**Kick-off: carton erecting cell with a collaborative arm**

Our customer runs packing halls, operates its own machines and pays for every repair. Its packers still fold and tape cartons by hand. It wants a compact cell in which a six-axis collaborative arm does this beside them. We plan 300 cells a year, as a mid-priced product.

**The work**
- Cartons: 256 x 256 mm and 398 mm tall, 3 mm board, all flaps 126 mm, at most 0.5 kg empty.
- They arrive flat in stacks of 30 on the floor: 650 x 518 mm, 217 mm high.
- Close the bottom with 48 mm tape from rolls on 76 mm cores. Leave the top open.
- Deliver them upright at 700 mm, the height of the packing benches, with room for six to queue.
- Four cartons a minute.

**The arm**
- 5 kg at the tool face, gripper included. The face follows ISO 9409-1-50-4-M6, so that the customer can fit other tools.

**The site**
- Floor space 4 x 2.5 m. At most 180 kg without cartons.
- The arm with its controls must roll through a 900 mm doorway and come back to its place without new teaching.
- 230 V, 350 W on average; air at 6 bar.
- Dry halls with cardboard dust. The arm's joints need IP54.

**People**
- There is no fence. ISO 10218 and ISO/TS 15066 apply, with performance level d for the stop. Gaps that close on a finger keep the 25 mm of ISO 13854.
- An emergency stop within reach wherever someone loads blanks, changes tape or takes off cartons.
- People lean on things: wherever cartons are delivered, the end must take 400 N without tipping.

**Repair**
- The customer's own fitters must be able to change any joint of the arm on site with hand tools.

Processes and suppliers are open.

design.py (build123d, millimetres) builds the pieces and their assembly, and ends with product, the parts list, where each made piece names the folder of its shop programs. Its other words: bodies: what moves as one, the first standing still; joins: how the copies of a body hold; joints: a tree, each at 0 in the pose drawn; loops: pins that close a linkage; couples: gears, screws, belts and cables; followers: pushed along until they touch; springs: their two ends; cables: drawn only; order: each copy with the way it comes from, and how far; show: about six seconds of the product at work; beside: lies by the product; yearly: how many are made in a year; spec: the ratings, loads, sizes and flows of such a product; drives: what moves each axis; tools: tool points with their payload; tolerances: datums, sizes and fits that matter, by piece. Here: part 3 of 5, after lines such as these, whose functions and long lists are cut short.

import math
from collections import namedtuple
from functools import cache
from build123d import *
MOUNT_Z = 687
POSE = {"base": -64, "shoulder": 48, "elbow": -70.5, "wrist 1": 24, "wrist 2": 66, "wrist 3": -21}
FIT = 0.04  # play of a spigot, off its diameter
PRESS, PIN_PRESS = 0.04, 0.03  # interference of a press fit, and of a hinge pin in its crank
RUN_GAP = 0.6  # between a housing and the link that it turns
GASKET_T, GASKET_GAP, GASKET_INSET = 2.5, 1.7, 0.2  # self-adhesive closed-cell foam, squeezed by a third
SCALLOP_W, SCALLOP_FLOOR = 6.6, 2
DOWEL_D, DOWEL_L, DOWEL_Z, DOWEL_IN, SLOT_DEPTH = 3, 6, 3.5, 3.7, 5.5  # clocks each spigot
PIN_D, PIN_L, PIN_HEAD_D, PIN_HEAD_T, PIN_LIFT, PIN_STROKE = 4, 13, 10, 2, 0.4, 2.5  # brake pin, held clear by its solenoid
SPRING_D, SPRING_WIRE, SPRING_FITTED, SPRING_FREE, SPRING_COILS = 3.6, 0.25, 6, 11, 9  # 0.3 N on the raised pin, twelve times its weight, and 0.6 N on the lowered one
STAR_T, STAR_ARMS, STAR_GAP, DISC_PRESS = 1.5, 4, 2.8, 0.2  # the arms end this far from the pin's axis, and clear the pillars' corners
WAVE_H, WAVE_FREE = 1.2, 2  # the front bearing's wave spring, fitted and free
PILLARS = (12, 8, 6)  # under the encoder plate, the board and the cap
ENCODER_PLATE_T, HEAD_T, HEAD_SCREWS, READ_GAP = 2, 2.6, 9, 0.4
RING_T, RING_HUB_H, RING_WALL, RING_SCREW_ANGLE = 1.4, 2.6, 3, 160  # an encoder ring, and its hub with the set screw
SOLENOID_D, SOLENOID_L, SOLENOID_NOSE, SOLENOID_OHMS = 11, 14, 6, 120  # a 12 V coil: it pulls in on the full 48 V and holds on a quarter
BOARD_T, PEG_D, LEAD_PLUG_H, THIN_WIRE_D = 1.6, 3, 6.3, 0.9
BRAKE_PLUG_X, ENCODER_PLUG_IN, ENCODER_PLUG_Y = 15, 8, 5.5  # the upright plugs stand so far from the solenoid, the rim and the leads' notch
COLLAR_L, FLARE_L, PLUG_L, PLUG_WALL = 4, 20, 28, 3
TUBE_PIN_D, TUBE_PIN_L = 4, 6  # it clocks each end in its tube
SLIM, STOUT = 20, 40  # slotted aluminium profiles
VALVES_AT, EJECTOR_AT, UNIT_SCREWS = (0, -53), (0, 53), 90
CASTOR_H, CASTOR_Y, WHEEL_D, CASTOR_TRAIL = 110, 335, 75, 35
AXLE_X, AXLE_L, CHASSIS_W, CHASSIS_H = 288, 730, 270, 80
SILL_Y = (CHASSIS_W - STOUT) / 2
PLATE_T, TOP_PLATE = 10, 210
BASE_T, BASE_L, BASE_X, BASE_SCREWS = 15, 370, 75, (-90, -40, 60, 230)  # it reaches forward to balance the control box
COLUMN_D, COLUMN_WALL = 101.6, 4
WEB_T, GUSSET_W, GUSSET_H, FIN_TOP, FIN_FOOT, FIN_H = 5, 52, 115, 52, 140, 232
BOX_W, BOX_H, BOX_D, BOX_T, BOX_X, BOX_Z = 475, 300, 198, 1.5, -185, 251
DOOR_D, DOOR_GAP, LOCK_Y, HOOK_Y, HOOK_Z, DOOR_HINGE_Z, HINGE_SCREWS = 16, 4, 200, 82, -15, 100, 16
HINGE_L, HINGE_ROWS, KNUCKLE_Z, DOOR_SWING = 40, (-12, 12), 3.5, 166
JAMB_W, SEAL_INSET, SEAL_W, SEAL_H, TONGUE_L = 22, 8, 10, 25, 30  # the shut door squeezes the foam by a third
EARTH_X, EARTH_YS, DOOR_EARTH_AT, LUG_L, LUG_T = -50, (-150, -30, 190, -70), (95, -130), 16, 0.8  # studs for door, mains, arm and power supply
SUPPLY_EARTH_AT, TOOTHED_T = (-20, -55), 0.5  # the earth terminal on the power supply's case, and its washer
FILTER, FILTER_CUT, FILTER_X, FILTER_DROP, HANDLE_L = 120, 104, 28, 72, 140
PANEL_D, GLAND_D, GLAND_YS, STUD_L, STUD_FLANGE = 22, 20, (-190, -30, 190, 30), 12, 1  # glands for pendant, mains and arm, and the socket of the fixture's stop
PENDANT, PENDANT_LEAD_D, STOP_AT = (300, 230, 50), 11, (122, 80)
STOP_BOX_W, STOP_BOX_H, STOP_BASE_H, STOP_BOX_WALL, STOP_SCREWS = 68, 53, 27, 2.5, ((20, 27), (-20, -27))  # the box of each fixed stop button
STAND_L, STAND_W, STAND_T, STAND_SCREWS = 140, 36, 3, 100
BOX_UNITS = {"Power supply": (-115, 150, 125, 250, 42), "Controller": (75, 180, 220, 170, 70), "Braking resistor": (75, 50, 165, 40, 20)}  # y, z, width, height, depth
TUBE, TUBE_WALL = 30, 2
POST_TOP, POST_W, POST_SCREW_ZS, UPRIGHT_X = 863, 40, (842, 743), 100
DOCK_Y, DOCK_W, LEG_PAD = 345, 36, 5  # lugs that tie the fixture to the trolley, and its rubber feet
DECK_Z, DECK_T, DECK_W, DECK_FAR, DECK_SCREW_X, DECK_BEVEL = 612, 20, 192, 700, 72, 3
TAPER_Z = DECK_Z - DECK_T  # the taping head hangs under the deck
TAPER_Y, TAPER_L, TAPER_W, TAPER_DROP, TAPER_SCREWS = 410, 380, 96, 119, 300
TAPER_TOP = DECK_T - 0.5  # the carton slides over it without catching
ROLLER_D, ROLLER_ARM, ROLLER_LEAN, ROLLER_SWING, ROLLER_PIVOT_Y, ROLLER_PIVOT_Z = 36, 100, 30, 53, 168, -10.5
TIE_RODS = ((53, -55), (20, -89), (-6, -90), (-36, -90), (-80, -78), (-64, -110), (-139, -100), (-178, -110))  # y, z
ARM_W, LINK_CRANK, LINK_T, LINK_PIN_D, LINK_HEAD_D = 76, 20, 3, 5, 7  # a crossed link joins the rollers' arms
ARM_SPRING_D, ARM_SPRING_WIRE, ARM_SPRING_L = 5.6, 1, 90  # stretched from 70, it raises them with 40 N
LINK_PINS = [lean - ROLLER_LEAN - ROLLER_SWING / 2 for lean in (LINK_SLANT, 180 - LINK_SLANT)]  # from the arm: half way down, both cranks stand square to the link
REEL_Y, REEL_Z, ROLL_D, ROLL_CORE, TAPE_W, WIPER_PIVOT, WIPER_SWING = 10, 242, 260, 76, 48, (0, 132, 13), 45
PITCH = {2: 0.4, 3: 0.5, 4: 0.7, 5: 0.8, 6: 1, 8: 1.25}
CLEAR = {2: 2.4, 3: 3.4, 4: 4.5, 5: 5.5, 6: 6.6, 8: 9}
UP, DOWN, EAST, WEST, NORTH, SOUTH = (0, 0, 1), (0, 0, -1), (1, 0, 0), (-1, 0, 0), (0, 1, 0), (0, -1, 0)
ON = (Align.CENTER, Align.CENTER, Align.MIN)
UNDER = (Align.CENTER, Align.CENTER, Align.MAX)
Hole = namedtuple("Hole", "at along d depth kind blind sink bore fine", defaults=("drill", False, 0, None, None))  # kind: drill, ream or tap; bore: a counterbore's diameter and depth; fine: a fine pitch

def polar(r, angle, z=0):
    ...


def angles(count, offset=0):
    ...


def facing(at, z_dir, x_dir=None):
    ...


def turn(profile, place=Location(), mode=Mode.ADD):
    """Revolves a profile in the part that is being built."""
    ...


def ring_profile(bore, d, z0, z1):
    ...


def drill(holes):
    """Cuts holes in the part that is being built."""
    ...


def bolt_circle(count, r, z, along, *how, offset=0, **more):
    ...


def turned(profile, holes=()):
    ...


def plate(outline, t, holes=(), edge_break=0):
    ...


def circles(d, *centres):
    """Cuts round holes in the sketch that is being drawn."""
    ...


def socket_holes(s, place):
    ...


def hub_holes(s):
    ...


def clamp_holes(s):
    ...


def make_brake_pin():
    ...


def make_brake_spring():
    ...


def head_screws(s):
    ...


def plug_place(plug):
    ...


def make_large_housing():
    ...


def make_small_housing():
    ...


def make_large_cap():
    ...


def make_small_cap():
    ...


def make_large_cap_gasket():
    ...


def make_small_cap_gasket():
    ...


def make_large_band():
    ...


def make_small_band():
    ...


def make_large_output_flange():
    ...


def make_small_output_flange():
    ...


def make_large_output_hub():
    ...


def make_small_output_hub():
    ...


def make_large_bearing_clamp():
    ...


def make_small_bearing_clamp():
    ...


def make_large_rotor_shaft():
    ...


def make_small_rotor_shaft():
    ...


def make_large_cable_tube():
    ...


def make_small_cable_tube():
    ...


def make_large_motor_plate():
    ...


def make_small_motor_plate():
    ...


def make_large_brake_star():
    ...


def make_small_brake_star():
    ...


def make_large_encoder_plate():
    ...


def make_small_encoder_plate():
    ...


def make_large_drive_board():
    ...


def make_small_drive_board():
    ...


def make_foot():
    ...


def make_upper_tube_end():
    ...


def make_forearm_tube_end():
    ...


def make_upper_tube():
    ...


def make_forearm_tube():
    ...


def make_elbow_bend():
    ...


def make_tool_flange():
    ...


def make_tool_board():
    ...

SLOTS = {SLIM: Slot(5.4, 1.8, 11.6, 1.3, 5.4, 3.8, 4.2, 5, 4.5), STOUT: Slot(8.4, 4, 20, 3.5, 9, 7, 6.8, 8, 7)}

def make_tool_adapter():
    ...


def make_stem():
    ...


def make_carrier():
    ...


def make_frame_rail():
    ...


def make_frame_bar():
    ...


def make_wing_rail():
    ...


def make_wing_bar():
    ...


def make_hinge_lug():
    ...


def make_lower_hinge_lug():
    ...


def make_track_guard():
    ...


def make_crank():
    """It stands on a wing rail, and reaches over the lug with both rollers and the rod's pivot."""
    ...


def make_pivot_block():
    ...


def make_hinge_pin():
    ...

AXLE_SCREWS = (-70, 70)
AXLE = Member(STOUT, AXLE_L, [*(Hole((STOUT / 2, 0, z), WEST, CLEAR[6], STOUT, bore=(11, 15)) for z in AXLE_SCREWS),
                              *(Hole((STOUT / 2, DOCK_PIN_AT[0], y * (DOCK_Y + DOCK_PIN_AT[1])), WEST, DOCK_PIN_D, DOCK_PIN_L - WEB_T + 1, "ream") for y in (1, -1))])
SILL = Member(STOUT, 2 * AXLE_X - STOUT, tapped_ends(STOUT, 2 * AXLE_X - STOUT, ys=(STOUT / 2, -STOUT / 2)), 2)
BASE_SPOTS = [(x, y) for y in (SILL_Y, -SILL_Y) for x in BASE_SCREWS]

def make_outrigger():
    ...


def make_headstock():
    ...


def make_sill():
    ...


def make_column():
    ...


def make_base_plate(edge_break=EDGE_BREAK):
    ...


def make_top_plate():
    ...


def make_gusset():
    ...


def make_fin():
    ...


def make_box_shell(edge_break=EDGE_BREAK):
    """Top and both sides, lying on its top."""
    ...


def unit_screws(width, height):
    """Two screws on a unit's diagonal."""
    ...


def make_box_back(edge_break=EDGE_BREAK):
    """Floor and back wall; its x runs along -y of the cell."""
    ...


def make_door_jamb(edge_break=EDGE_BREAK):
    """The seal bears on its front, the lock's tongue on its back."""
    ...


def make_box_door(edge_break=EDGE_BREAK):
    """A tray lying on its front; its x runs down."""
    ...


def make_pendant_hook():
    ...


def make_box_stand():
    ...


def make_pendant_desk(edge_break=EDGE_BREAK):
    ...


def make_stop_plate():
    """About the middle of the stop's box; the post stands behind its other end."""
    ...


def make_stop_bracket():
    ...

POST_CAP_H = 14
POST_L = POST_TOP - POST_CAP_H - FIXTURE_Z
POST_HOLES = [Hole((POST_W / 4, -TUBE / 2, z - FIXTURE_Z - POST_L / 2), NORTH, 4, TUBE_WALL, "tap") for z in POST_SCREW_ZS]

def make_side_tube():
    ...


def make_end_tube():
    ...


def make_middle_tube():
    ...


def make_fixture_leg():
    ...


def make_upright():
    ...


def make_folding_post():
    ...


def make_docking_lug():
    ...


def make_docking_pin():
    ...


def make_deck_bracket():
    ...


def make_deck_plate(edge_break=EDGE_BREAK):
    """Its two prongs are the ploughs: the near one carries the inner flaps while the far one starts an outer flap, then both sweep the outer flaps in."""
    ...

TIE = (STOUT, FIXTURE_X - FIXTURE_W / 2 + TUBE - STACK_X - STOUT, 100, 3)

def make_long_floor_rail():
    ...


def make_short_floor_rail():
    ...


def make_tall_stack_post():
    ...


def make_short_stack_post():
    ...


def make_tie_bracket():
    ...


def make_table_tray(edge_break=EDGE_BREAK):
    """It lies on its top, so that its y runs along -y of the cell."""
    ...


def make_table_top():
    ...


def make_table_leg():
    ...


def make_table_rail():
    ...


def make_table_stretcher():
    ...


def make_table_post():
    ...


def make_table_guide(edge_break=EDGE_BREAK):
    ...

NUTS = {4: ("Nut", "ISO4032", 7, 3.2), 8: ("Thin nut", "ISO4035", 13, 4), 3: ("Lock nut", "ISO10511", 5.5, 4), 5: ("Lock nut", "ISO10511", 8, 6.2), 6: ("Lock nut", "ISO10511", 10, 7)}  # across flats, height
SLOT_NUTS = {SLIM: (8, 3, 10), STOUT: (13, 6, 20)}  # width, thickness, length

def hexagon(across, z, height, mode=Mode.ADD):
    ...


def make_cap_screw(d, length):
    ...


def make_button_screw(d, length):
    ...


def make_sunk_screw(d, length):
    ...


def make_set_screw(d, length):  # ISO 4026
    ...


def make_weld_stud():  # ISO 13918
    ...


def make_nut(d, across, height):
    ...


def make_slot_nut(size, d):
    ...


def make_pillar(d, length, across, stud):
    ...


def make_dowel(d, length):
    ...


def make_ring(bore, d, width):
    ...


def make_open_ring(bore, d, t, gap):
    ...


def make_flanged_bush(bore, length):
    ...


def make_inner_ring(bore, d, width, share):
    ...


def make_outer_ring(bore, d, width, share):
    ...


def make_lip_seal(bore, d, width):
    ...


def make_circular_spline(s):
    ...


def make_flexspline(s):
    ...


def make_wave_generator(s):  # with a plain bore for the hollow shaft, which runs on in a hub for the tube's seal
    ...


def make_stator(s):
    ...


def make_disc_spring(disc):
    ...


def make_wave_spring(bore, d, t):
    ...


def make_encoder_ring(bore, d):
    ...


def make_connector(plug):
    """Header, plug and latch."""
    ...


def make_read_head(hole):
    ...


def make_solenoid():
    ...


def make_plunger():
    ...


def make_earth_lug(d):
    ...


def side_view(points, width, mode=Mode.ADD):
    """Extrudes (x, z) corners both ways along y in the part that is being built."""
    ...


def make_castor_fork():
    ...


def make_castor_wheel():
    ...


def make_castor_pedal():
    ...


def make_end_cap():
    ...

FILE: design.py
def make_air_unit():
    with BuildPart() as piece:
        Box(UNIT_SCREWS + 20, 40, 3, align=ON)
        Cylinder(17, 110, align=ON)
        with Locations((0, 0, 80)):
            Box(44, 44, 36)
            with Locations((26, 0, 0)):
                Cylinder(18, 16, rotation=(0, 90, 0))  # gauge
            with Locations((-26, 0, 0)):
                Cylinder(12, 16, rotation=(0, 90, 0))  # knob of the shut-off valve
        drill([Hole((x * UNIT_SCREWS / 2, 0, 0), UP, CLEAR[6], 3) for x in (1, -1)])
    return piece.part


def make_filter(depth):
    """A louvred filter housing that snaps into its cut-out; the deep one holds the fan."""
    with BuildPart() as piece:
        with BuildSketch():
            RectangleRounded(FILTER, FILTER, 8)
        extrude(amount=10)
        with Locations((0, 0, 10)), GridLocations(0, 11, 1, 9):
            Box(FILTER - 24, 5, 8, mode=Mode.SUBTRACT)
        Box(FILTER_CUT - 0.4, FILTER_CUT - 0.4, depth, align=UNDER)
        side_view([(FILTER_CUT / 2 + 0.5, -BOX_T), (FILTER_CUT / 2 - 1, -7), (1 - FILTER_CUT / 2, -7), (-0.5 - FILTER_CUT / 2, -BOX_T)], 16)
        with Locations((0, 0, 7)):
            Box(FILTER_CUT - 4, FILTER_CUT - 4, depth + 7, align=UNDER, mode=Mode.SUBTRACT)
    return piece.part


def unit_holes(name):
    """The fixing holes in a unit's back, then the power supply's earth terminal."""
    _, _, width, height, depth = BOX_UNITS[name]
    terminals = [Hole((*SUPPLY_EARTH_AT, depth), DOWN, 4, 8)] if name == "Power supply" else []
    return [Hole((*at, 0), UP, 4, 8) for at in unit_screws(width, height)] + terminals


def make_box_unit(name):
    with BuildPart() as piece:
        Box(*BOX_UNITS[name][2:], align=ON)
        drill(unit_holes(name))
    return piece.part


def make_handle():
    half = HANDLE_L / 2
    with BuildPart() as piece:
        side_view([(half + 12, 0), (half + 6, 42, 12), (-half - 6, 42, 12), (-half - 12, 0), (12 - half, 0), (14 - half, 28, 6), (half - 14, 28, 6), (half - 12, 0)], 22)
        drill([Hole((x, 0, 0), UP, 6, 13) for x in (half, -half)])
    return piece.part


def make_door_seal():
    with BuildSketch() as outline:
        RectangleRounded(BOX_H - 2 * SEAL_INSET, BOX_W - 2 * SEAL_INSET, 3)
        Rectangle(BOX_H - 2 * (SEAL_INSET + SEAL_W), BOX_W - 2 * (SEAL_INSET + SEAL_W), mode=Mode.SUBTRACT)
    return plate(outline.sketch, DOOR_D + DOOR_GAP - 2 * BOX_T)  # as the shut door squeezes it


def make_hinge_leaf(side):
    """The leaf at +x has the outer knuckles and the pin, the one at -x the middle knuckle."""
    pin, half, edge = facing((0, 0, KNUCKLE_Z), NORTH, UP), HINGE_L / 2, HINGE_SCREWS / 2 + 5
    with BuildPart() as piece:
        side_view([(side * 3.2, 0), (side * edge, 0), (side * edge, 2), (side * 3.2, 2)], HINGE_L)
        for start, end in ((-half, -half / 2), (half / 2, half)) if side > 0 else ((0.1 - half / 2, half / 2 - 0.1),):
            turn(ring_profile(0, 6, start, end), pin)
            with Locations((side * 2, (start + end) / 2, 0)):
                Box(3, end - start, 2, align=ON)
        turn(ring_profile(0, 3 if side > 0 else 3.1, -half, half), pin, Mode.ADD if side > 0 else Mode.SUBTRACT)
        drill([Hole((side * HINGE_SCREWS / 2, y, 0), UP, CLEAR[3], 2) for y in HINGE_ROWS])
    return piece.part


def make_lock_housing():
    return turned([(5.05, -18), (PANEL_D / 2, -18), (PANEL_D / 2, 0), (14, 0), (14, 5, 1.5), (8.05, 5), (8.05, 0), (5.05, 0)])


def make_lock_spindle():
    with BuildPart() as piece:
        turn([(0, -DOOR_D - DOOR_GAP), (7, -DOOR_D - DOOR_GAP), (7, -18.05), (5, -18.05), (5, 0.05), (8, 0.05), (8, 5), (0, 5)])
        with Locations((0, 0, -DOOR_D - DOOR_GAP)):
            Box(8, 8, 3.5, align=UNDER)
        with Locations((0, 0, 5)):
            Box(3, 12, 6, mode=Mode.SUBTRACT)
        drill([Hole((0, 0, -DOOR_D - DOOR_GAP - 3.5), UP, 6, 10)])
    return piece.part


def make_lock_tongue():
    with BuildSketch() as outline:
        with Locations((TONGUE_L / 2 - 4.5, 0)):
            RectangleRounded(TONGUE_L + 9, 18, 6)
        Rectangle(8.1, 8.1, mode=Mode.SUBTRACT)
    return plate(outline.sketch, 4)


def make_pendant():
    length, width, height = PENDANT
    with BuildPart() as piece:
        with BuildSketch():
            RectangleRounded(length, width, 20)
        extrude(amount=height)
        chamfer(piece.edges().group_by(Axis.Z)[-1], 4)
        with Locations((-20, 0, height)):
            Box(length - 70, width - 50, 4, mode=Mode.SUBTRACT)  # screen
        with Locations((STOP_AT[0], 0, height)):
            Cylinder(8, 2, align=ON)  # power button
        drill([Hole((*STOP_AT, height), DOWN, PANEL_D, 42), Hole((length / 2, STOP_AT[1], height / 2), WEST, PENDANT_LEAD_D, length / 2 - STOP_AT[0])])
    return piece.part


def make_stop_button():
    return turned([(0, -40), (PANEL_D / 2, -40), (PANEL_D / 2, 0), (15, 0), (15, 8), (10, 8), (10, 18), (20, 18), (20, 30, 5), (0, 30)])


STOP_ENTRY = Hole((0, -STOP_BOX_W / 2, STOP_BASE_H / 2), NORTH, GLAND_D, STOP_BOX_WALL, fine=1.5)


def make_stop_box_half(height, holes):
    """Base or lid, lying on its closed side."""
    with BuildPart() as piece:
        with BuildSketch():
            RectangleRounded(STOP_BOX_W, STOP_BOX_W, 5)
        extrude(amount=height)
        offset(amount=-STOP_BOX_WALL, openings=piece.faces().sort_by(Axis.Z)[-1])
        drill(holes)
    return piece.part


def make_gland():
    with BuildPart() as piece:
        turn([(0, -9), (GLAND_D / 2, -9), (GLAND_D / 2, 0), (11.5, 0), (11.5, 24, 3), (0, 24)])
        hexagon(24, 0, 5)
        drill([Hole((0, 0, -9), UP, 12, 33)])
    return piece.part


def make_stop_coupling():
    """Panel socket with its plug."""
    with BuildPart() as piece:
        turn([(0, -9), (GLAND_D / 2, -9), (GLAND_D / 2, 0), (11.5, 0), (11.5, 24, 3), (0, 24)])
        hexagon(24, 0, 5)
    return piece.part


def make_block(length, width, height):
    with BuildPart() as piece:
        Box(length, width, height, align=ON)
        chamfer(piece.edges().filter_by(Axis.X), height / 5)
    return piece.part


def tube_plug(width):
    with BuildSketch() as outline:
        RectangleRounded(width - 2 * (TUBE_WALL - PRESS), TUBE - 2 * (TUBE_WALL - PRESS), 2)
    extrude(outline.sketch, -16)


def make_post_cap():
    with BuildPart() as piece:
        Box(POST_W, TUBE, POST_CAP_H, align=ON)
        fillet(piece.edges().group_by(Axis.Z)[-1].filter_by(Axis.Y), POST_CAP_H - 1)
        tube_plug(POST_W)
        drill([Hole(Vector(POST_HOLES[0].at) - (0, 0, POST_L / 2), NORTH, CLEAR[4], 10)])
    return piece.part


def make_leg_plug():
    with BuildPart() as piece:
        with BuildSketch():
            RectangleRounded(TUBE, TUBE, 3)
        extrude(amount=LEG_PAD)
        tube_plug(TUBE)
    return piece.part


ARM_SPOTS = {name: Rot(0, 0, turn_to) * Pos(0, ROLLER_PIVOT_Y, ROLLER_PIVOT_Z) * Rot(ROLLER_LEAN, 0, 0) for name, turn_to in (("front", 180), ("rear", 0))}
ARM_PINS = [Rot(lean, 0, 0) * Pos(side * (ARM_W + TAPER_W - 8) / 4, 0, LINK_CRANK) for side, lean in zip((1, -1), LINK_PINS)]
REST_PIN, FRONT_PIN, REAR_PIN, SPRING_PIN = ((spot * pin).position for spot in ARM_SPOTS.values() for pin in ARM_PINS)
SPRING_ANCHOR = SPRING_PIN - (0, ARM_SPRING_L, 0)
REEL_AT = (0, REEL_Y, REEL_Z - TAPER_Z)
TIE_ROD_HOLES = [Hole((side * TAPER_W / 2, y, z), (-side, 0, 0), 5, 12) for side in (1, -1) for y, z in TIE_RODS]


def across(d, length, *centres):
    """Rods along x in the part that is being built."""
    with Locations(*centres):
        Cylinder(d / 2, length, rotation=(0, 90, 0))


def make_taping_head():
    with BuildPart() as piece:
        with Locations((0, 0, TAPER_TOP)):
            Box(TAPER_W, TAPER_L, TAPER_TOP + TAPER_DROP, align=UNDER)
        with GridLocations(0, TAPER_SCREWS, 1, 2):
            Box(DECK_W - 24, 24, WEB_T, align=UNDER)
        Box(TAPER_W - 8, TAPER_L - 8, 400, mode=Mode.SUBTRACT)
        with Locations((2 - TAPER_W / 2, REEL_Y, 0)):
            Box(4, 44, 20 - REEL_AT[2], align=UNDER)  # reel arm
        turn([(0, 2 - TAPER_W / 2), (11, 2 - TAPER_W / 2), (11, -TAPE_W / 2 - 4.1), (8, -TAPE_W / 2 - 4.1), (8, TAPE_W / 2 + 2.1), (11, TAPE_W / 2 + 2.1), (11, TAPE_W / 2 + 10), (0, TAPE_W / 2 + 10)],
             facing(REEL_AT, EAST))  # the reel's spindle and drag nut
        across(5, TAPE_W + 16, WIPER_PIVOT)
        with Locations(WIPER_PIVOT), Locations((0, 25, 0)), GridLocations(TAPE_W + 13, 0, 2, 1):
            Box(3, 62, 12)
        with Locations((0, 0, TAPER_TOP)):
            Box(TAPER_W - 4, 70, 16, align=UNDER)
        across(10, TAPER_W - 4, *((0, y, z) for y, z in TIE_RODS))
        across(10, TAPER_W + 4, *(spot.position for spot in ARM_SPOTS.values()))
        across(LINK_PIN_D, 7, REST_PIN - (1, (LINK_PIN_D + LINK_HEAD_D) / 2, 0), SPRING_ANCHOR - (1, 0, 0))  # the arms' stop, and the spring's anchor
        drill([*(Hole((x * DECK_SCREW_X, y * TAPER_SCREWS / 2, 0), DOWN, CLEAR[6], WEB_T) for x in (1, -1) for y in (1, -1)), *TIE_ROD_HOLES])
    return piece.part


def make_taping_arm():
    """Two cranked cheeks, each with a hub and a headed pin, and the roller's axle, upright on their pivot."""
    knee = Vector(-35, 45)
    with BuildPart() as piece:
        with BuildSketch(Plane.YZ):
            for end in (Vector(0, 0), Vector(0, ROLLER_ARM)):
                SlotCenterPoint((end + knee) / 2, end, 20)
        extrude(amount=ARM_W / 2, both=True)
        for pin in (spot.position for spot in ARM_PINS):
            with BuildSketch(Plane.YZ):
                SlotCenterPoint((pin.Y / 2, pin.Z / 2), (pin.Y, pin.Z), 9)
            extrude(amount=math.copysign(ARM_W / 2, pin.X))
            across(LINK_PIN_D, LINK_T + 1, pin)
            across(LINK_HEAD_D, 1, pin + (math.copysign(LINK_T / 2 + 0.6, pin.X), 0, 0))
            across(LINK_HEAD_D, 2, pin - (math.copysign(LINK_T / 2 + 1.1, pin.X), 0, 0))
        across(15, TAPER_W - 8.2, (0, 0, 0))
        Box(TAPE_W + 18.2, 3 * ROLLER_ARM, 3 * ROLLER_ARM, mode=Mode.SUBTRACT)
        across(8, ARM_W, (0, 0, ROLLER_ARM), (0, knee.X, knee.Y))
        drill([Hole((TAPER_W / 2, 0, 0), WEST, 10.1, TAPER_W)])
    return piece.part


def make_taping_link():
    length = (REAR_PIN - FRONT_PIN).length
    with BuildSketch() as outline:
        SlotCenterToCenter(length, 9)
        circles(LINK_PIN_D + 0.1, (length / 2, 0), (-length / 2, 0))
    return plate(outline.sketch, LINK_T)


def make_taping_spring():
    eye_z = (LINK_HEAD_D - LINK_PIN_D) / 2
    coil_z = eye_z + LINK_HEAD_D / 2
    with BuildPart() as piece:
        turn(ring_profile(ARM_SPRING_D - 2 * ARM_SPRING_WIRE, ARM_SPRING_D, coil_z, ARM_SPRING_L - coil_z))
        for z in (eye_z, ARM_SPRING_L - eye_z):
            turn(ring_profile(LINK_HEAD_D + FIT, LINK_HEAD_D + 2 * ARM_SPRING_WIRE, -ARM_SPRING_WIRE / 2, ARM_SPRING_WIRE / 2), facing((0, 0, z), EAST))
    return piece.part

def make_tape_reel():
    r, half = ROLL_CORE / 2 + PRESS, TAPE_W / 2
    return turned([(8.05, -half - 4), (r + 6, -half - 4), (r + 6, -half), (r, -half), (r, half + 2, 1.5), (8.05, half + 2)])


def make_tape_wiper():
    with BuildPart() as piece:
        with BuildSketch(Plane.YZ):
            SlotCenterPoint((21, 0), (0, 0), 12)
            circles(5.1, (0, 0))
        extrude(amount=TAPE_W / 2 + 4.9, both=True)
    return piece.part


def make_bar_clamp():
    """Its jaws look along -x and close along z."""
    gap = TUBE + TIE[3] - 2 * PRESS
    with BuildPart() as piece:
        side_view([(-12, 0), (12, 0), (14, 8), (30, 8), (30, 2), (62, 2), (66, 22), (120, 14, 4), (122, 28, 4), (66, 44), (66, 60), (134, 70, 6), (130, 96, 6), (56, 100, 10), (30, 86), (28, 34), (-12, 24, 6)], 24)
        side_view([(-12, -gap), (12, -gap), (14, -gap - 8), (56, -gap - 4), (56, -gap - 34, 8), (-12, -gap - 24, 6)], 24)
        side_view([(36, -160), (50, -160), (50, 110), (36, 110)], 5)
    return piece.part

# ---------------------------------------------------------------- list of pieces, and the means to place them in order
pieces, makers, places, bodies, joins, joints, couples, followers, springs, drives, cables = {}, {}, {}, {"stand": []}, [], [], [], [], [], [], []
ALU, STEEL, PROFILE, SHEET = "aluminium 6061-T6", "mild steel S235", "aluminium 6063-T6", "steel DC01"
SILVER, GREY, PALE_BLUE, NAVY, SLATE, LIGHT_GREY = "anodised aluminium", "#77787a paint", "#9cc0e0 plastic", "#22355c paint", "#4b4d50 paint", "#8f9091 paint"


def made(name, make, material, finish, **more):
    pieces[name], makers[name] = {"folder": make.__name__.removeprefix("make_"), "material": material, "finish": finish, **more}, make
    return name


def bought(name, sold_as, make, *sizes, **more):
    pieces[name], makers[name] = {"bought": sold_as, **more}, lambda: make(*sizes)
    return name


def thread(d, start, end, male=False, pitch=None):
    return {"male": male, "d": d, "pitch": pitch or PITCH[d], "from": list(start), "to": list(end)}


def threads_in(holes):
    return [thread(h.d, h.at, Vector(h.at) + Vector(h.along) * h.depth, pitch=h.fine) for h in holes]


def cap_screw(d, length):
    return bought(f"Cap screw M{d}x{length}", f"ISO4762 M{d}x{length}", make_cap_screw, d, length)


def button_screw(d, length):
    return bought(f"Button screw M{d}x{length}", f"ISO7380 M{d}x{length}", make_button_screw, d, length, finish="stainless steel")


def sunk_screw(d, length):
    return bought(f"Countersunk screw M{d}x{length}", f"ISO10642 M{d}x{length}", make_sunk_screw, d, length)


def nut(d):
    kind, standard, *sizes = NUTS[d]
    return bought(f"{kind} M{d}", f"{standard} M{d}", make_nut, d, *sizes)


def panel_nut(d):
    return bought(f"Panel nut M{d}", f"panel nut M{d} x 1.5", make_nut, d, d + 5, 4, material="brass", finish="nickel", grams=7, threads=[thread(d, (0, 0, 0), (0, 0, 4), pitch=1.5)])


def earth_lug(d):
    return bought(f"Earth lug M{d}", f"crimped cable lug with an M{d} eye, 1.5 mm2", make_earth_lug, d, material="copper", finish="nickel", grams=1)


def dowel(d, length):
    return bought(f"Dowel {d}x{length}", f"ISO2338 {d}x{length}", make_dowel, d, length)


def pillar(d, length, across, stud):
    return bought(f"Standoff M{d}x{length}", f"hexagon standoff M{d} x {length}, male and female", make_pillar, d, length, across, stud, material="steel", finish="zinc steel", grams=round(across**2 * length / 160, 1),
                  threads=[thread(d, (0, 0, 0), (0, 0, -stud), True), thread(d, (0, 0, length), (0, 0, max(1, length - 7)))])


def flanged_bush(bore, length):
    return bought(f"Flanged bush {bore}x{length}", f"polymer flanged bush {bore} x {bore + 2} x {length}", make_flanged_bush, bore, length, material="acetal (POM)", finish="dark grey plastic", grams=0.4)


def direction(place, way):
    return [round(v, 6) for v in (place * Pos(way)).position - place.position]


def point(place, at=(0, 0, 0)):
    return [round(v, 4) for v in (place * Pos(at)).position]


def copy_of(piece, body, place):
    places.setdefault(piece, []).append(place)
    bodies.setdefault(body, []).append(f"{piece}-{len(places[piece])}")
    return bodies[body][-1]


def copies(piece):
    shape = makers[piece]()
    return [place * shape for place in places[piece]]


# Screws in arm and gripper are set with thread locker, which also seals the tapped holes through the output hubs
class Stage:
    """A sub-assembly: its copies in the order in which they go on."""

    def __init__(self, name):
        self.name, self.steps = name, []

    def step(self, names, way, travel):
        self.steps.append({"put": names, "from": way, "travel": travel} if self.steps and "put" in self.steps[-1] or len(self.steps) > 1 else {"put": names})

    def put(self, piece, body, *spots, way=UP, travel=40, join=None):
        """Copies of a piece, each coming from its own way; join is (the other copy, the kind)."""
        names, batches = [copy_of(piece, body, spot) for spot in spots], {}
        for name, spot in zip(names, spots):
            batches.setdefault(tuple(direction(spot, way)), []).append(name)
        for course, batch in batches.items():
            self.step(batch, list(course), travel)
        joins.extend([name, *join] for name in names if join)
        return names[0] if len(names) == 1 else names

    def unit(self, parts, spot, way=UP, travel=40):
        """The (piece, body) parts of one bought unit."""
        names = [copy_of(piece, body, spot) for piece, body in parts]
        self.step(names, direction(spot, way), travel)
        return names

    def take(self, other, way=UP, travel=40, place=Location()):
        self.steps.append({"group": other.name, "steps": other.steps})
        self.step(["@" + other.name], direction(place, way), travel)

    def wrap(self, piece, body, spot, how):
        self.steps.append({"put": [copy_of(piece, body, spot)], "in_place": how})
        return bodies[body][-1]

    def slot_nuts(self, body, size, d, spots, travel):
        """Nuts slid along x under spots on a profile's face."""
        name = bought(f"Slot nut {size} M{d}", f"slot nut M{d} for {size} mm profile", make_slot_nut, size, d, material="steel", finish="zinc steel", grams=2 if size == SLIM else 10,
                      threads=[thread(d, (0, 0, 0), (0, 0, -SLOT_NUTS[size][1]))])
        self.put(name, body, *(spot * Pos(0, 0, -SLOTS[size].lip) for spot in spots), way=EAST, travel=travel)

    def screws(self, piece, body, spots, grip=0, travel=25):
        return self.put(piece, body, *(spot * Pos(0, 0, grip) for spot in spots), travel=travel)

    def butt(self, piece, m, body, spot, way, travel):
        """A member with screws started in its ends, whose heads slide along the slot of its neighbour."""
        part, slot = Stage(f"{piece} {len(places.get(piece, [])) + 1} with screws"), SLOTS[m.size]
        name = part.put(piece, body, spot)
        part.screws(button_screw(slot.screw, 12 if m.size == SLIM else 25), body, heads(spot, [h for h in m.holes if h.kind == "tap"]), slot.lip)
        self.take(part, way, travel, spot)
        return name


def heads(place, holes):
    """Where screws stand in the mouths of these holes."""
    return [place * facing(h.at, -Vector(h.along)) for h in holes]


def lay(d, finish, *legs):
    """A cable through legs (body, place, stations); a station is a point, or a point and a direction."""
    stations = [(body, place, *(at if len(at) == 2 else (at, None))) for body, place, ats in legs for at in ats]
    spots = [Vector(point(place, at)) for _, place, at, _ in stations]
    chords = [(b - a).normalized() for a, b in zip(spots, spots[1:])]
    ways = [direction(place, way) if way else list((a + b).normalized()) for (_, place, _, way), a, b in zip(stations, chords[:1] + chords, chords + chords[-1:])]
    cables.append({"d": d, "finish": finish, "through": [[body, list(at), way] for (body, *_), at, way in zip(stations, spots, ways)]})


def loom(s, *legs):
    """The harness between two boards: 48 V, the data pair and 0 V side by side."""
    sides = [1]
    for (_, before, _), (_, after, _) in zip(legs, legs[1:]):
        sides.append(math.copysign(1, sides[-1] * Vector(direction(before, NORTH)).dot(Vector(direction(after, NORTH)))))
    for k, colour in enumerate(("red", "green", "black"), -1):
        lay(s.wire_d, f"{colour} plastic", *((body, place * Pos(0, k * side * (s.wire_d + 0.2), 0), ats) for (body, place, ats), side in zip(legs, sides)))


def backward(stations):
    return [(at, tuple(-v for v in way)) for at, way in reversed(stations)]


made("Large housing", make_large_housing, "aluminium A356", GREY)
made("Small housing", make_small_housing, "aluminium A356", GREY)
made("Large cap", make_large_cap, "PC-ABS", PALE_BLUE)
made("Small cap", make_small_cap, "PC-ABS", PALE_BLUE)
made("Large cap gasket", make_large_cap_gasket, "foam", "black rubber")
made("Small cap gasket", make_small_cap_gasket, "foam", "black rubber")
made("Large band", make_large_band, "rubber EPDM", "black rubber")
made("Small band", make_small_band, "rubber EPDM", "black rubber")
made("Large output flange", make_large_output_flange, "aluminium 7075-T6", SILVER)
made("Small output flange", make_small_output_flange, "aluminium 7075-T6", SILVER)
made("Large output hub", make_large_output_hub, "steel C45", "bright steel")
made("Small output hub", make_small_output_hub, "steel C45", "bright steel")
made("Large bearing clamp", make_large_bearing_clamp, "aluminium 7075-T6", SILVER)
made("Small bearing clamp", make_small_bearing_clamp, "aluminium 7075-T6", SILVER)
made("Large rotor shaft", make_large_rotor_shaft, "case-hardening steel 16MnCr5", "bright steel")
made("Small rotor shaft", make_small_rotor_shaft, "case-hardening steel 16MnCr5", "bright steel")
made("Large cable tube", make_large_cable_tube, "stainless steel 303", "stainless steel")
made("Small cable tube", make_small_cable_tube, "stainless steel 303", "stainless steel")
made("Large motor plate", make_large_motor_plate, ALU, "aluminium")
made("Small motor plate", make_small_motor_plate, ALU, "aluminium")
made("Large brake star", make_large_brake_star, "spring steel", "blackened steel")
made("Small brake star", make_small_brake_star, "spring steel", "blackened steel")
made("Large encoder plate", make_large_encoder_plate, "aluminium 5052-H32", "aluminium")
made("Small encoder plate", make_small_encoder_plate, "aluminium 5052-H32", "aluminium")
made("Large drive board", make_large_drive_board, "FR4", "green")
made("Small drive board", make_small_drive_board, "FR4", "green")
made("Brake pin", make_brake_pin, "steel C45", "bright steel")
made("Brake spring", make_brake_spring, "spring steel", "bright steel")
made("Foot", make_foot, ALU, SILVER)
made("Upper tube", make_upper_tube, ALU, SILVER)
made("Upper tube end", make_upper_tube_end, ALU, SILVER)
made("Forearm tube", make_forearm_tube, ALU, SILVER)
made("Forearm tube end", make_forearm_tube_end, ALU, SILVER)
made("Elbow bend", make_elbow_bend, "aluminium A356", GREY)
made("Tool flange", make_tool_flange, ALU, SILVER)
made("Tool board", make_tool_board, "FR4", "green")
made("Tool adapter", make_tool_adapter, ALU, "aluminium")
made("Stem", make_stem, ALU, "aluminium")
made("Carrier", make_carrier, ALU, "#333335 paint")
made("Frame rail", make_frame_rail, PROFILE, SILVER)
made("Frame bar", make_frame_bar, PROFILE, SILVER)
made("Wing rail", make_wing_rail, PROFILE, SILVER)
made("Wing bar", make_wing_bar, PROFILE, SILVER)
made("Hinge lug", make_hinge_lug, "aluminium 7075-T6", SILVER)
made("Crank", make_crank, ALU, "aluminium")
made("Pivot block", make_pivot_block, ALU, "aluminium")
made("Hinge pin", make_hinge_pin, "stainless steel 303", "stainless steel")
made("Outrigger", make_outrigger, PROFILE, SILVER)
made("Headstock", make_headstock, PROFILE, SILVER)
made("Sill", make_sill, PROFILE, SILVER)
made("Column", make_column, STEEL, LIGHT_GREY)
made("Base plate", make_base_plate, STEEL, LIGHT_GREY)
made("Top plate", make_top_plate, STEEL, LIGHT_GREY)
made("Gusset", make_gusset, STEEL, LIGHT_GREY)
made("Fin", make_fin, STEEL, LIGHT_GREY)
made("Box shell", make_box_shell, SHEET, SLATE)
made("Box back", make_box_back, SHEET, SLATE)
made("Door jamb", make_door_jamb, SHEET, SLATE)
made("Box door", make_box_door, SHEET, SLATE)
made("Pendant hook", make_pendant_hook, SHEET, SLATE)
made("Box stand", make_box_stand, SHEET, SLATE)
made("Side tube", make_side_tube, STEEL, NAVY)
made("End tube", make_end_tube, STEEL, NAVY)
made("Middle tube", make_middle_tube, STEEL, NAVY)
made("Fixture leg", make_fixture_leg, STEEL, NAVY)
made("Upright", make_upright, STEEL, NAVY)
made("Folding post", make_folding_post, STEEL, NAVY)
made("Deck bracket", make_deck_bracket, STEEL, NAVY)
made("Deck plate", make_deck_plate, ALU, SILVER)
made("Long floor rail", make_long_floor_rail, PROFILE, SILVER)
made("Short floor rail", make_short_floor_rail, PROFILE, SILVER)
made("Tall stack post", make_tall_stack_post, PROFILE, SILVER)
made("Short stack post", make_short_stack_post, PROFILE, SILVER)
made("Table leg", make_table_leg, PROFILE, SILVER)
made("Table rail", make_table_rail, PROFILE, SILVER)
made("Table stretcher", make_table_stretcher, PROFILE, SILVER)
made("Table post", make_table_post, PROFILE, SILVER)
made("Tie bracket", make_tie_bracket, "aluminium 5052-H32", "aluminium")
made("Table tray", make_table_tray, "galvanised steel DX51D", "zinc steel")
made("Table top", make_table_top, "acetal (POM)", "white plastic")
made("Table guide", make_table_guide, ALU, "aluminium")
made("Docking lug", make_docking_lug, STEEL, NAVY)
made("Docking pin", make_docking_pin, "stainless steel 303", "stainless steel")
made("Stop bracket", make_stop_bracket, STEEL, NAVY)
made("Stop plate", make_stop_plate, "aluminium 5052-H32", "aluminium")
made("Pendant desk", make_pendant_desk, "aluminium 5052-H32", "aluminium")
made("Lower hinge lug", make_lower_hinge_lug, "aluminium 7075-T6", SILVER)
made("Track guard", make_track_guard, "PA12", "grey plastic")

# ---------------------------------------------------------------- one joint module
BEND_RATIO = 3.3  # a cable's bend radius to its diameter
open_modules = []


def plug_back(plug, board_z):
    """Where the wires leave a plug, in the plug's own turn."""
    kind, x, y, turn_to = plug
    return Vector(x, y).rotate(Axis.Z, -turn_to) + (kind.reach, 0, board_z + BOARD_T + kind.height / 2)


def connect(stage, body, board, board_at, *plugs):
    for plug in plugs:
        kind = plug[0]
        piece = bought(kind.name, kind.sold_as, make_connector, kind, material="tinned brass in nylon", finish="#26262a plastic", grams=round(kind.width * kind.height * kind.reach / 700, 1))
        stage.put(piece, body, board_at * Pos(0, 0, BOARD_T) * plug_place(plug), travel=15, join=(board, "solder"))


def through_tube(s, plug="shaft"):
    """The harness from the output to a plug beside the board's eye."""
    r, back = BEND_RATIO * s.wire_d, plug_back(s.plugs[plug], s.board_z)
    return [((0, 0, s.hub_z), UP), ((0, 0, back.Z - r), UP), ((-r, 0, back.Z), WEST), (tuple(back), WEST)]


def through_port(s):
    """The harness from the board's edge plug out of the side port."""
    r, port_r, back = BEND_RATIO * s.wire_d, BEND_RATIO * s.harness_d, plug_back(s.plugs["port"], s.board_z)
    return [(tuple(back), EAST), ((s.riser_x - r, 0, back.Z), EAST), ((s.riser_x, 0, back.Z - r), DOWN), ((s.riser_x, 0, s.port_z + port_r), DOWN), ((s.riser_x + port_r, 0, s.port_z), EAST)]


def on_pillars(s, place, z):
    return [place * Rot(0, 0, a) * Pos(s.pillar_r, 0, z) * Rot(0, 0, 30) for a in s.pillar_angles]


def joint_module(joint, s, case, case_at, out, out_at):
    """Builds a module whose housing is on the body case and whose output is on the body out."""
    rotor, size, steel = f"{joint} rotor", s.name, dict(material="bearing steel", finish="bright steel")
    gear = f"strain wave reducer set for a hollow shaft of {s.end_d}, cup type, size {s.gear}, 100 to 1, rated {s.rated} N m"
    motor = f"frameless torque motor {s.stator_d} x {s.stack_l}, 48 V, {s.torque} N m, {s.amps} A, 3000 rpm"
    roller = f"crossed roller bearing {s.roller_bore} x {s.roller_d} x {s.roller_w}"
    balls = [(bought(f"Bearing {s.ball} inner ring", f"BEARING {s.ball}", make_inner_ring, s.journal_d, s.ball_d, s.ball_w, 0.32), rotor),
             (bought(f"Bearing {s.ball} outer ring", f"BEARING {s.ball}", make_outer_ring, s.journal_d, s.ball_d, s.ball_w, 0.32), case)]
    rollers = [(bought(f"{size} output bearing inner ring", roller, make_inner_ring, s.roller_bore, s.roller_d, s.roller_w, 0.46, **steel, grams=0.4 * s.grams["roller"]), out),
               (bought(f"{size} output bearing outer ring", roller, make_outer_ring, s.roller_bore, s.roller_d, s.roller_w, 0.46, **steel, grams=0.6 * s.grams["roller"]), case)]

    def seal(bore, d, width, name="Lip seal"):
        return bought(f"{name} {bore}", f"rotary shaft seal {bore} x {d} x {width}, nbr", make_lip_seal, bore, d, width, material="rubber", finish="black rubber", grams=round(d / 12))

    def level(z):
        return case_at * Pos(0, 0, z)

    def encoder_ring(what, bore, body, z):
        """It stands on a shoulder, which sets the gap to its head, and comes off again with one set screw."""
        spot, screw_z = level(z) * Rot(0, 0, RING_SCREW_ANGLE), RING_T + RING_HUB_H / 2
        module.put(bought(f"{size} {what} encoder ring", f"magnetic encoder ring {2 * s.encoder_r} mm on a steel hub, bore {bore}, for a gap of 0.1 to 0.8", make_encoder_ring, bore, 2 * s.encoder_r,
                          material="steel", finish="blackened steel", grams=s.encoder_r - 6, threads=[thread(2, (bore / 2, 0, screw_z), (bore / 2 + RING_WALL, 0, screw_z))]), body, spot)
        module.screws(bought("Set screw M2x3", "ISO4026 M2x3", make_set_screw, 2, RING_WALL), body, [spot * facing(((bore - FIT) / 2, 0, screw_z), EAST)], RING_WALL, 5)

    def at_brake(z):
        return case_at * Pos(polar(s.brake_r, s.brake_angle, z))

    module, spindle, sensors, output, clamp, drive = (Stage(f"{joint} {what}") for what in ("module", "spindle", "sensors", "output", "clamp", "drive"))
    shell = module.put(f"{size} housing", case, case_at)
    module.put(seal(s.journal_d, s.seal_d, s.seal_w), case, level(s.seal_z + s.seal_w) * Rot(180, 0, 0), way=DOWN, travel=80, join=(shell, "press"))
    wave = (s.seal_d + 0.5, s.ball_d - 0.2, s.wave_t)
    module.put(bought(f"{size} wave spring", f"wave spring washer for bearing {s.ball}, {wave[1]} x {wave[0]} x {s.wave_t}, free height {WAVE_FREE}, {s.preload} N at {WAVE_H}", make_wave_spring, *wave,
                      material="spring steel", finish="bright steel", grams=s.grams["wave"], flexible=True), case, level(s.wave_z), travel=80)
    stator = module.put(bought(f"{size} stator", motor, make_stator, s, material="laminated steel and copper", finish="copper", grams=s.grams["stator"]), case, case_at, travel=70, join=(shell, "glue"))

    # both bearings are pressed on by their inner rings; the front outer ring floats on the wave spring, the rear one is set in the motor plate with retaining compound
    shaft = spindle.put(f"{size} rotor shaft", rotor, case_at)
    magnets = spindle.put(bought(f"{size} rotor", motor, make_ring, s.rotor_bore, s.stator_bore - 1.2, s.stack_l, material="steel ring with neodymium magnets", finish="nickel", grams=s.grams["rotor"]),
                          rotor, level(s.stack_z), join=(shaft, "glue"))
    front, rear = spindle.unit(balls, level(s.front_z), DOWN), spindle.unit(balls, level(s.rear_z))
    module.take(spindle, UP, 90, case_at)
    module.put(f"{size} motor plate", case, case_at, join=(rear[1], "glue"))
    module.screws(pillar(3, PILLARS[0], 5.5, 7), case, on_pillars(s, case_at, s.plate_top))

    # the shaft's bare rear end stands on an anvil while the wave generator is pressed on, so that the balls bear nothing; the seal in its hub keeps the grease out of the hollow shaft
    cam = module.put(bought(f"{size} wave generator", gear, make_wave_generator, s, **steel, grams=s.grams["cam"]), rotor, case_at, way=DOWN, travel=60, join=(shaft, "press"))
    module.put(seal(*s.tube_seal, "Tube seal"), rotor, level(s.spline_z) * Rot(180, 0, 0), travel=50, join=(cam, "press"))

    spring = module.put("Brake spring", case, at_brake(s.spring_z))
    pin = module.put("Brake pin", f"{joint} brake pin", at_brake(s.plate_top + PIN_LIFT))
    star = module.put(f"{size} brake star", f"{joint} brake star", level(s.star_z) * Rot(0, 0, s.brake_angle + 180 / STAR_ARMS))
    disc = f"conical spring washer {s.disc.d} x {s.disc.bore} x {s.disc.t}, free height {s.disc.free}, {s.disc.newtons} N at {s.disc.fitted}"
    washer = module.put(bought(f"{size} disc spring", disc, make_disc_spring, s.disc, material="spring steel", finish="blackened steel", grams=s.grams["disc"], flexible=True),
                        rotor, level(s.star_z + STAR_T - DISC_PRESS))
    module.put(bought(f"Circlip {s.end_d}", f"shaft circlip DIN 471 {s.end_d} x {s.clip_t}", make_open_ring, s.groove_d, s.end_d + 5, s.clip_t, 2, material="spring steel", finish="blackened steel", grams=1, flexible=True),
               rotor, level(s.clip_z))

    # encoders: one head under the plate reads the rotor, one above it the cable tube
    encoder_ring("motor", s.motor_ring_d, rotor, s.motor_ring_z)
    deck = sensors.put(f"{size} encoder plate", case, level(s.encoder_z))
    sensors.put(flanged_bush(s.tube_d, ENCODER_PLATE_T), case, level(s.encoder_top), join=(deck, "press"))
    head_at, head = Rot(0, 0, s.encoder_angle) * Pos(s.encoder_r + 4, 0, 0), dict(material="glass-epoxy", finish="green", grams=1)
    sensors.put(bought("Motor encoder head", "magnetic encoder read head, 14 bit, SPI, 3.3 V", make_read_head, 2, **head,
                       threads=[thread(2, (0, y * HEAD_SCREWS / 2, HEAD_T), (0, y * HEAD_SCREWS / 2, 0)) for y in (1, -1)]), case, level(s.encoder_z - HEAD_T) * head_at, way=DOWN)
    sensors.put(bought("Output encoder head", "absolute magnetic encoder read head, 19 bit, SPI, 3.3 V", make_read_head, CLEAR[2], **head), case, level(s.encoder_top) * head_at)
    sensors.screws(cap_screw(2, 8), case, [level(s.encoder_top) * Pos(at) for at in head_screws(s)], HEAD_T)
    solenoid = f"tubular push solenoid {SOLENOID_D} x {SOLENOID_L}, {SOLENOID_OHMS} ohm, 48 V 19 W for 0.1 s, 1.2 W holding, 1.2 N at stroke {PIN_STROKE}"
    _, plunger = sensors.unit([(bought("Brake solenoid", solenoid, make_solenoid, material="steel", finish="zinc steel", grams=9, threads=[thread(4, (0, 0, 0), (0, 0, -SOLENOID_NOSE), True)]), case),
                               (bought("Solenoid plunger", solenoid, make_plunger, material="steel", finish="bright steel", grams=0.5), f"{joint} plunger")], at_brake(s.encoder_top))
    sensors.put(nut(4), case, at_brake(s.encoder_z) * Rot(180, 0, 0))
    module.take(sensors, UP, 40, case_at)
    module.screws(pillar(3, PILLARS[1], 5.5, 6), case, on_pillars(s, case_at, s.encoder_top))

    # gear and output bearing, from the front; tube and dowels are pressed in flush with the faces of the hub
    module.put(bought(f"{size} circular spline", gear, make_circular_spline, s, material="cast iron", finish="grey steel", grams=s.grams["spline"]), case, case_at, way=DOWN, travel=60)
    module.screws(cap_screw(*s.spline_ring[1:]), case, heads(case_at, bolt_circle(s.spline_ring[0], s.spline_ring_r, s.spline_z, UP, 0, 0)), travel=65)
    hub = output.put(f"{size} output hub", out, out_at)
    tube = output.put(f"{size} cable tube", out, out_at, join=(hub, "press"))
    output.put(dowel(*s.hub_dowel), out, *(out_at * facing(h.at, DOWN) for h in hub_holes(s)[-2:]), join=(hub, "press"))
    cup = output.put(bought(f"{size} flexspline", gear, make_flexspline, s, material="alloy steel", finish="bright steel", grams=s.grams["cup"]), out, out_at, travel=100)
    output.screws(cap_screw(*s.boss_ring[1:]), out, heads(out_at, hub_holes(s)[s.hub_ring[0]:-2]), s.boss_t)
    bearing = output.unit(rollers, level(s.roller_z), DOWN)
    module.take(output, DOWN, 120, case_at)
    ring = clamp.put(f"{size} bearing clamp", case, case_at)
    clamp.put(seal(s.neck_d, s.lip_d, s.lip_w), case, level(RUN_GAP), way=DOWN, join=(ring, "press"))
    module.take(clamp, DOWN, 20, case_at)
    module.screws(sunk_screw(*s.clamp_ring[1:]), case, heads(case_at, clamp_holes(s)))
    flange = module.put(f"{size} output flange", out, out_at, way=DOWN)
    module.screws(cap_screw(*s.hub_ring[1:]), out, heads(out_at, bolt_circle(s.hub_ring[0], s.hub_ring_r, -s.flange_t, UP, 0, 0, offset=0.5)), travel=40)
    clock(module, s, out, out_at, flange)
    module.put(flanged_bush(s.tube_d - 2, int(s.flange_t + s.roller_z + s.pilot_l)), out, out_at * facing((0, 0, -s.flange_t), DOWN), join=(flange, "press"))  # keeps the harness off the edge
    joins.extend([[front[0], shaft, "press"], [rear[0], shaft, "press"], [bearing[0], hub, "press"]])

    # the module's lead is threaded through its tube, pinned into its plugs and tested on the bench
    encoder_ring("output", s.output_ring_d, out, s.output_ring_z)
    connect(drive, case, drive.put(f"{size} drive board", case, level(s.board_z)), level(s.board_z), *s.plugs.values())
    module.take(drive, UP, 40, case_at)
    module.screws(pillar(3, PILLARS[2], 5.5, 6), case, on_pillars(s, case_at, s.board_z + BOARD_T))
    open_modules.append((joint, s, case, case_at))

    r, lead_z, board_top, notch_r, back = BEND_RATIO * s.wire_d, s.stack_top + s.winding_l / 2, s.board_z + BOARD_T, s.disc_r - 2, plug_back(s.plugs["motor"], s.board_z)
    for k, colour in enumerate(("brown", "blue", "grey"), -1):
        y, pin_y = s.lead_y + k * (s.wire_d + 0.2), back.Y + k * s.plugs["motor"][0].pitch
        lay(s.wire_d, f"{colour} plastic", (case, case_at, [((math.sqrt((s.stator_d / 2 - 2.2) ** 2 - y**2), y, lead_z), EAST), ((s.riser_x - r, y, lead_z), EAST), ((s.riser_x, y, lead_z + r), UP),
                                                            ((back.X + r, pin_y, back.Z - r), UP), ((back.X, pin_y, back.Z), WEST)]))
    r, plug_top = BEND_RATIO * THIN_WIRE_D, board_top + LEAD_PLUG_H
    for side, z in ((1, s.encoder_z - HEAD_T / 2), (-1, s.encoder_top + HEAD_T / 2)):
        y = 0.7 * side
        riser, socket = Vector(notch_r, y, plug_top), Vector(s.disc_r - ENCODER_PLUG_IN, side * ENCODER_PLUG_Y, plug_top)
        lay(THIN_WIRE_D, "white plastic", (case, case_at * Rot(0, 0, s.encoder_angle), [((s.encoder_r + 8, y, z), EAST), ((notch_r - r, y, z), EAST), ((notch_r, y, z + r), UP), (riser, UP),
                                                                                        ((riser + socket) / 2 + (0, 0, r), socket - riser), (socket, DOWN)]))
        lay(THIN_WIRE_D, "yellow plastic", (case, at_brake(0), [((SOLENOID_D / 2, y, plug_top - r), EAST), ((SOLENOID_D / 2 + r, y, plug_top), UP),
                                                                ((BRAKE_PLUG_X - r, y, plug_top + r), EAST), ((BRAKE_PLUG_X, y, plug_top), DOWN)]))
    joints.append({"name": rotor, "type": "hinge", "on": case, "moves": rotor, "at": point(level(s.stack_z)), "axis": direction(case_at, UP)})
    joints.append({"name": f"{joint} brake slip", "type": "hinge", "on": rotor, "moves": f"{joint} brake star", "at": point(level(s.star_z)), "axis": direction(case_at, UP), "holds_by": [washer, star]})
    for part in ("plunger", "brake pin"):
        joints.append({"name": f"{joint} {part}", "type": "slide", "on": case, "moves": f"{joint} {part}", "at": point(at_brake(s.plate_top)), "axis": direction(case_at, UP), "range": [0, PIN_STROKE]})
    followers.append({"joint": f"{joint} brake pin", "between": [pin, plunger], "toward": 1})
    springs.append({"copy": spring, "from": [case, point(at_brake(s.spring_z))], "to": [f"{joint} brake pin", point(at_brake(s.spring_z + SPRING_FITTED))]})
    drives.append({"joint": joint, "by": [stator, magnets], "rated": s.rated, "peak": s.peak, "speed": 180, "brake": True})
    return module, [cam, cup]


def close_cap(joint, s, body, place):
    """The gasket is stuck into the cap's rebate on the bench, and goes on with it."""
    lid = Stage(f"{joint} cap with gasket")
    shell = lid.put(f"{s.name} cap", body, place)
    lid.put(f"{s.name} cap gasket", body, place * Location(s.gasket_seat.offset(-GASKET_T)), way=DOWN, join=(shell, "glue"))
    arm.take(lid, UP, 40, place)
    arm.screws(bought("Sealing screw M3x6", "button head screw M3 x 6 with an NBR ring under its head", make_button_screw, 3, 6, material="stainless steel", finish="stainless steel", grams=0.5,
                      threads=[thread(3, (0, 0, 0), (0, 0, -6), True)]), body, on_pillars(s, place, s.boss_z), SCALLOP_FLOOR)


def clock(stage, s, body, socket, spigot):
    stage.put(dowel(DOWEL_D, DOWEL_L), body, socket * facing((s.spigot_r - DOWEL_IN + 0.1, 0, -DOWEL_Z), EAST), travel=10, join=(spigot, "press"))


def close_socket(stage, s, body, socket):
    """The ring of screws through a socket, and the band that is stretched over them."""
    stage.screws(sunk_screw(*s.ring[1:]), body, heads(socket, socket_holes(s, Location())), -0.2, 12)
    stage.wrap(f"{s.name} band", body, socket, "opened")


def axis_of(joint, s, on, moves, case, case_at, out_at, sense=1):
    """A driven axis, 360 degrees each way from the controller's zero."""
    # in this cell, limits set in the controller keep the arm off its stand and the air line slack
    joints.append({"name": joint, "type": "hinge", "on": on, "moves": moves, "at": point(case_at, (0, 0, s.roller_z + s.roller_w / 2)), "axis": direction(case_at, (0, 0, sense)),
                   "range": [-360 - POSE[joint], 360 - POSE[joint]]})
    module, mesh = joint_module(joint, s, case, case_at, moves if case == on else on, out_at)
    couples.append({"follows": f"{joint} rotor", "drive": joint, "ratio": (-100 if case == on else 100) * sense, "between": mesh, "unit": True})
    return module


def link_tube(name, s, body, socket, span, inset, d):
    stage, far = Stage(f"{name} with ends"), socket * Pos(0, 0, span) * Rot(180, 0, 0)
    tube = stage.put(name, body, socket * Pos(0, 0, inset))
    for end in (socket, far):
        clock(stage, s, body, end, stage.put(f"{name} end", body, end, way=DOWN, join=(tube, "glue")))
        stage.put(dowel(TUBE_PIN_D, TUBE_PIN_L), body, end * facing((TUBE_PIN_L - d / 2, 0, inset + PLUG_L / 2), WEST), travel=10, join=(tube, "press"))  # before the glue sets
    arm.take(stage, UP, 30, socket)
    close_socket(arm, s, body, socket)
    return far


# ---------------------------------------------------------------- trolley and column
cell, chassis, column = Stage("cell"), Stage("chassis"), Stage("column")
CHASSIS_Z = CASTOR_H - CHASSIS_H / 2
chassis.put("Headstock", "stand", facing((-AXLE_X, 0, CHASSIS_Z), NORTH, EAST))
for side in (1, -1):
    chassis.butt("Sill", SILL, "stand", facing((0, side * SILL_Y, CHASSIS_Z), EAST, NORTH), (side, 0, 0), 50)
STAND_SPOTS = [Pos(BOX_X + x * STAND_SCREWS / 2, y * SILL_Y, CASTOR_H) for y in (1, -1) for x in (1, -1)]
chassis.slot_nuts("stand", STOUT, 6, STAND_SPOTS + [Pos(*at, CASTOR_H) for at in BASE_SPOTS], SILL.length)
chassis.put("Headstock", "stand", facing((AXLE_X, 0, CHASSIS_Z), NORTH, EAST), travel=CHASSIS_W + 10)
AXLE_SPOTS = [facing((x * AXLE_X, y, CASTOR_H), UP, NORTH) for x in (1, -1) for y in AXLE_SCREWS]
chassis.slot_nuts("stand", STOUT, 6, AXLE_SPOTS, CHASSIS_W)
outriggers = chassis.put("Outrigger", "stand", *(facing((x * AXLE_X, 0, CASTOR_H + STOUT / 2), NORTH, UP) for x in (-1, 1)), way=EAST)
chassis.screws(cap_screw(6, 35), "stand", AXLE_SPOTS, STOUT - AXLE.holes[0].bore[1], 55)
chassis.slot_nuts("stand", STOUT, 8, [facing((x * AXLE_X, y * CASTOR_Y, CASTOR_H), DOWN, (0, y, 0)) for x in (-1, 1) for y in (1, -1)], 50)
CASTOR = "swivel castor 75 with total brake, stem M8, 70 kg"
CASTOR_PARTS = [(bought("Castor fork", CASTOR, make_castor_fork, material="steel", finish="zinc steel", grams=300, threads=[thread(8, (0, 0, 0), (0, 0, 11), True)]), "stand"),
                (bought("Castor wheel", CASTOR, make_castor_wheel, material="polyurethane", finish="#303032 plastic", grams=110), "stand"),
                (bought("Castor pedal", CASTOR, make_castor_pedal, material="PA6", finish="#c8403a plastic", grams=25), "stand")]
for x in (-1, 1):
    for y in (1, -1):
        chassis.unit(CASTOR_PARTS, Pos(x * AXLE_X, y * CASTOR_Y, CASTOR_H), DOWN)
cell.take(chassis)

COLUMN_Z = CASTOR_H + BASE_T
base_plate = column.put("Base plate", "stand", Pos(0, 0, CASTOR_H))
mast = column.put("Column", "stand", Pos(0, 0, COLUMN_Z), join=(base_plate, "weld"))  # MAG, like all steel welds
top_plate = column.put("Top plate", "stand", Pos(0, 0, MOUNT_Z - PLATE_T), join=(mast, "weld"))
for angle in angles(4):
    joins.append([column.put("Gusset", "stand", Rot(0, 0, angle) * facing((COLUMN_D / 2, WEB_T / 2, COLUMN_Z), SOUTH, EAST), way=EAST, travel=100, join=(mast, "weld")), base_plate, "weld"])
joins.append([column.put("Fin", "stand", facing((COLUMN_D / 2, WEB_T / 2, MOUNT_Z - PLATE_T), SOUTH, EAST), way=EAST, travel=80, join=(mast, "weld")), top_plate, "weld"])
cell.take(column)
cell.screws(cap_screw(6, 25), "stand", [Pos(*at, COLUMN_Z) for at in BASE_SPOTS])
AIR_AT = facing((AXLE_X, -200, CASTOR_H + STOUT), UP, SOUTH)
AIR_SPOTS = [AIR_AT * Pos(x * UNIT_SCREWS / 2, 0, 0) for x in (1, -1)]
cell.slot_nuts("stand", STOUT, 6, AIR_SPOTS, 240)
cell.put(bought("Air service unit", "filter regulator G1/4 with gauge, bracket and lockable venting shut-off valve, 6 bar", make_air_unit, material="aluminium", finish="#d8d8d8 paint", grams=350), "stand", AIR_AT)
cell.screws(cap_screw(6, 12), "stand", AIR_SPOTS, 3)
DOCK_SPOTS = [facing((AXLE_X, y * DOCK_Y, CASTOR_H + STOUT), UP, (0, y, 0)) for y in (1, -1)]
cell.slot_nuts("stand", STOUT, 6, DOCK_SPOTS, 50)
for x, outrigger in zip((-1, 1), outriggers):
    cell.put(bought("End cap", f"end cap for {STOUT} mm profile", make_end_cap, material="PA6", finish="black plastic", grams=5), "stand",
             *(facing((x * AXLE_X, y * AXLE_L / 2, CASTOR_H + STOUT / 2), (0, y, 0), UP) for y in (1, -1)), travel=20, join=(outrigger, "press"))

# ---------------------------------------------------------------- control box
box, door = Stage("control box"), Stage("door")
SHELL_AT, BACK_AT = facing((BOX_X, 0, BOX_Z + BOX_H), DOWN, EAST), facing((BOX_X, 0, BOX_Z), UP, SOUTH)
DOOR_X = BOX_X - BOX_D / 2 - DOOR_GAP - DOOR_D
DOOR_AT = facing((DOOR_X, 0, BOX_Z + BOX_H / 2), EAST, DOWN)
BLACK = dict(material="PA6", finish="black plastic")


def through_panel(stage, piece, d, spot, t=BOX_T):
    stage.put(piece, "stand", spot, travel=45)
    stage.put(panel_nut(d), "stand", spot * Pos(0, 0, -t) * Rot(180, 0, 0), travel=45)

def earth_stud(stage, body, sheet, spot):
    """A flanged stud welded to a sheet; both are masked for the lug."""
    stage.put(bought("Earth stud", f"weld stud M5 x {STUD_L}, ISO 13918 PT, steel 4.8, copper plated", make_weld_stud, material="steel", finish="copper", grams=2,
                     threads=[thread(5, (0, 0, STUD_FLANGE), (0, 0, STUD_L), True)]), body, spot * Pos(0, 0, BOX_T), travel=30, join=(sheet, "weld"))
    seat = spot * Pos(0, 0, BOX_T + STUD_FLANGE)
    stage.screws(earth_lug(5), body, [seat])
    stage.screws(nut(5), body, [seat], LUG_T)
    return seat


box_shell = box.put("Box shell", "stand", SHELL_AT)
box_back = box.put("Box back", "stand", BACK_AT, way=DOWN, travel=BOX_H, join=(box_shell, "weld"))
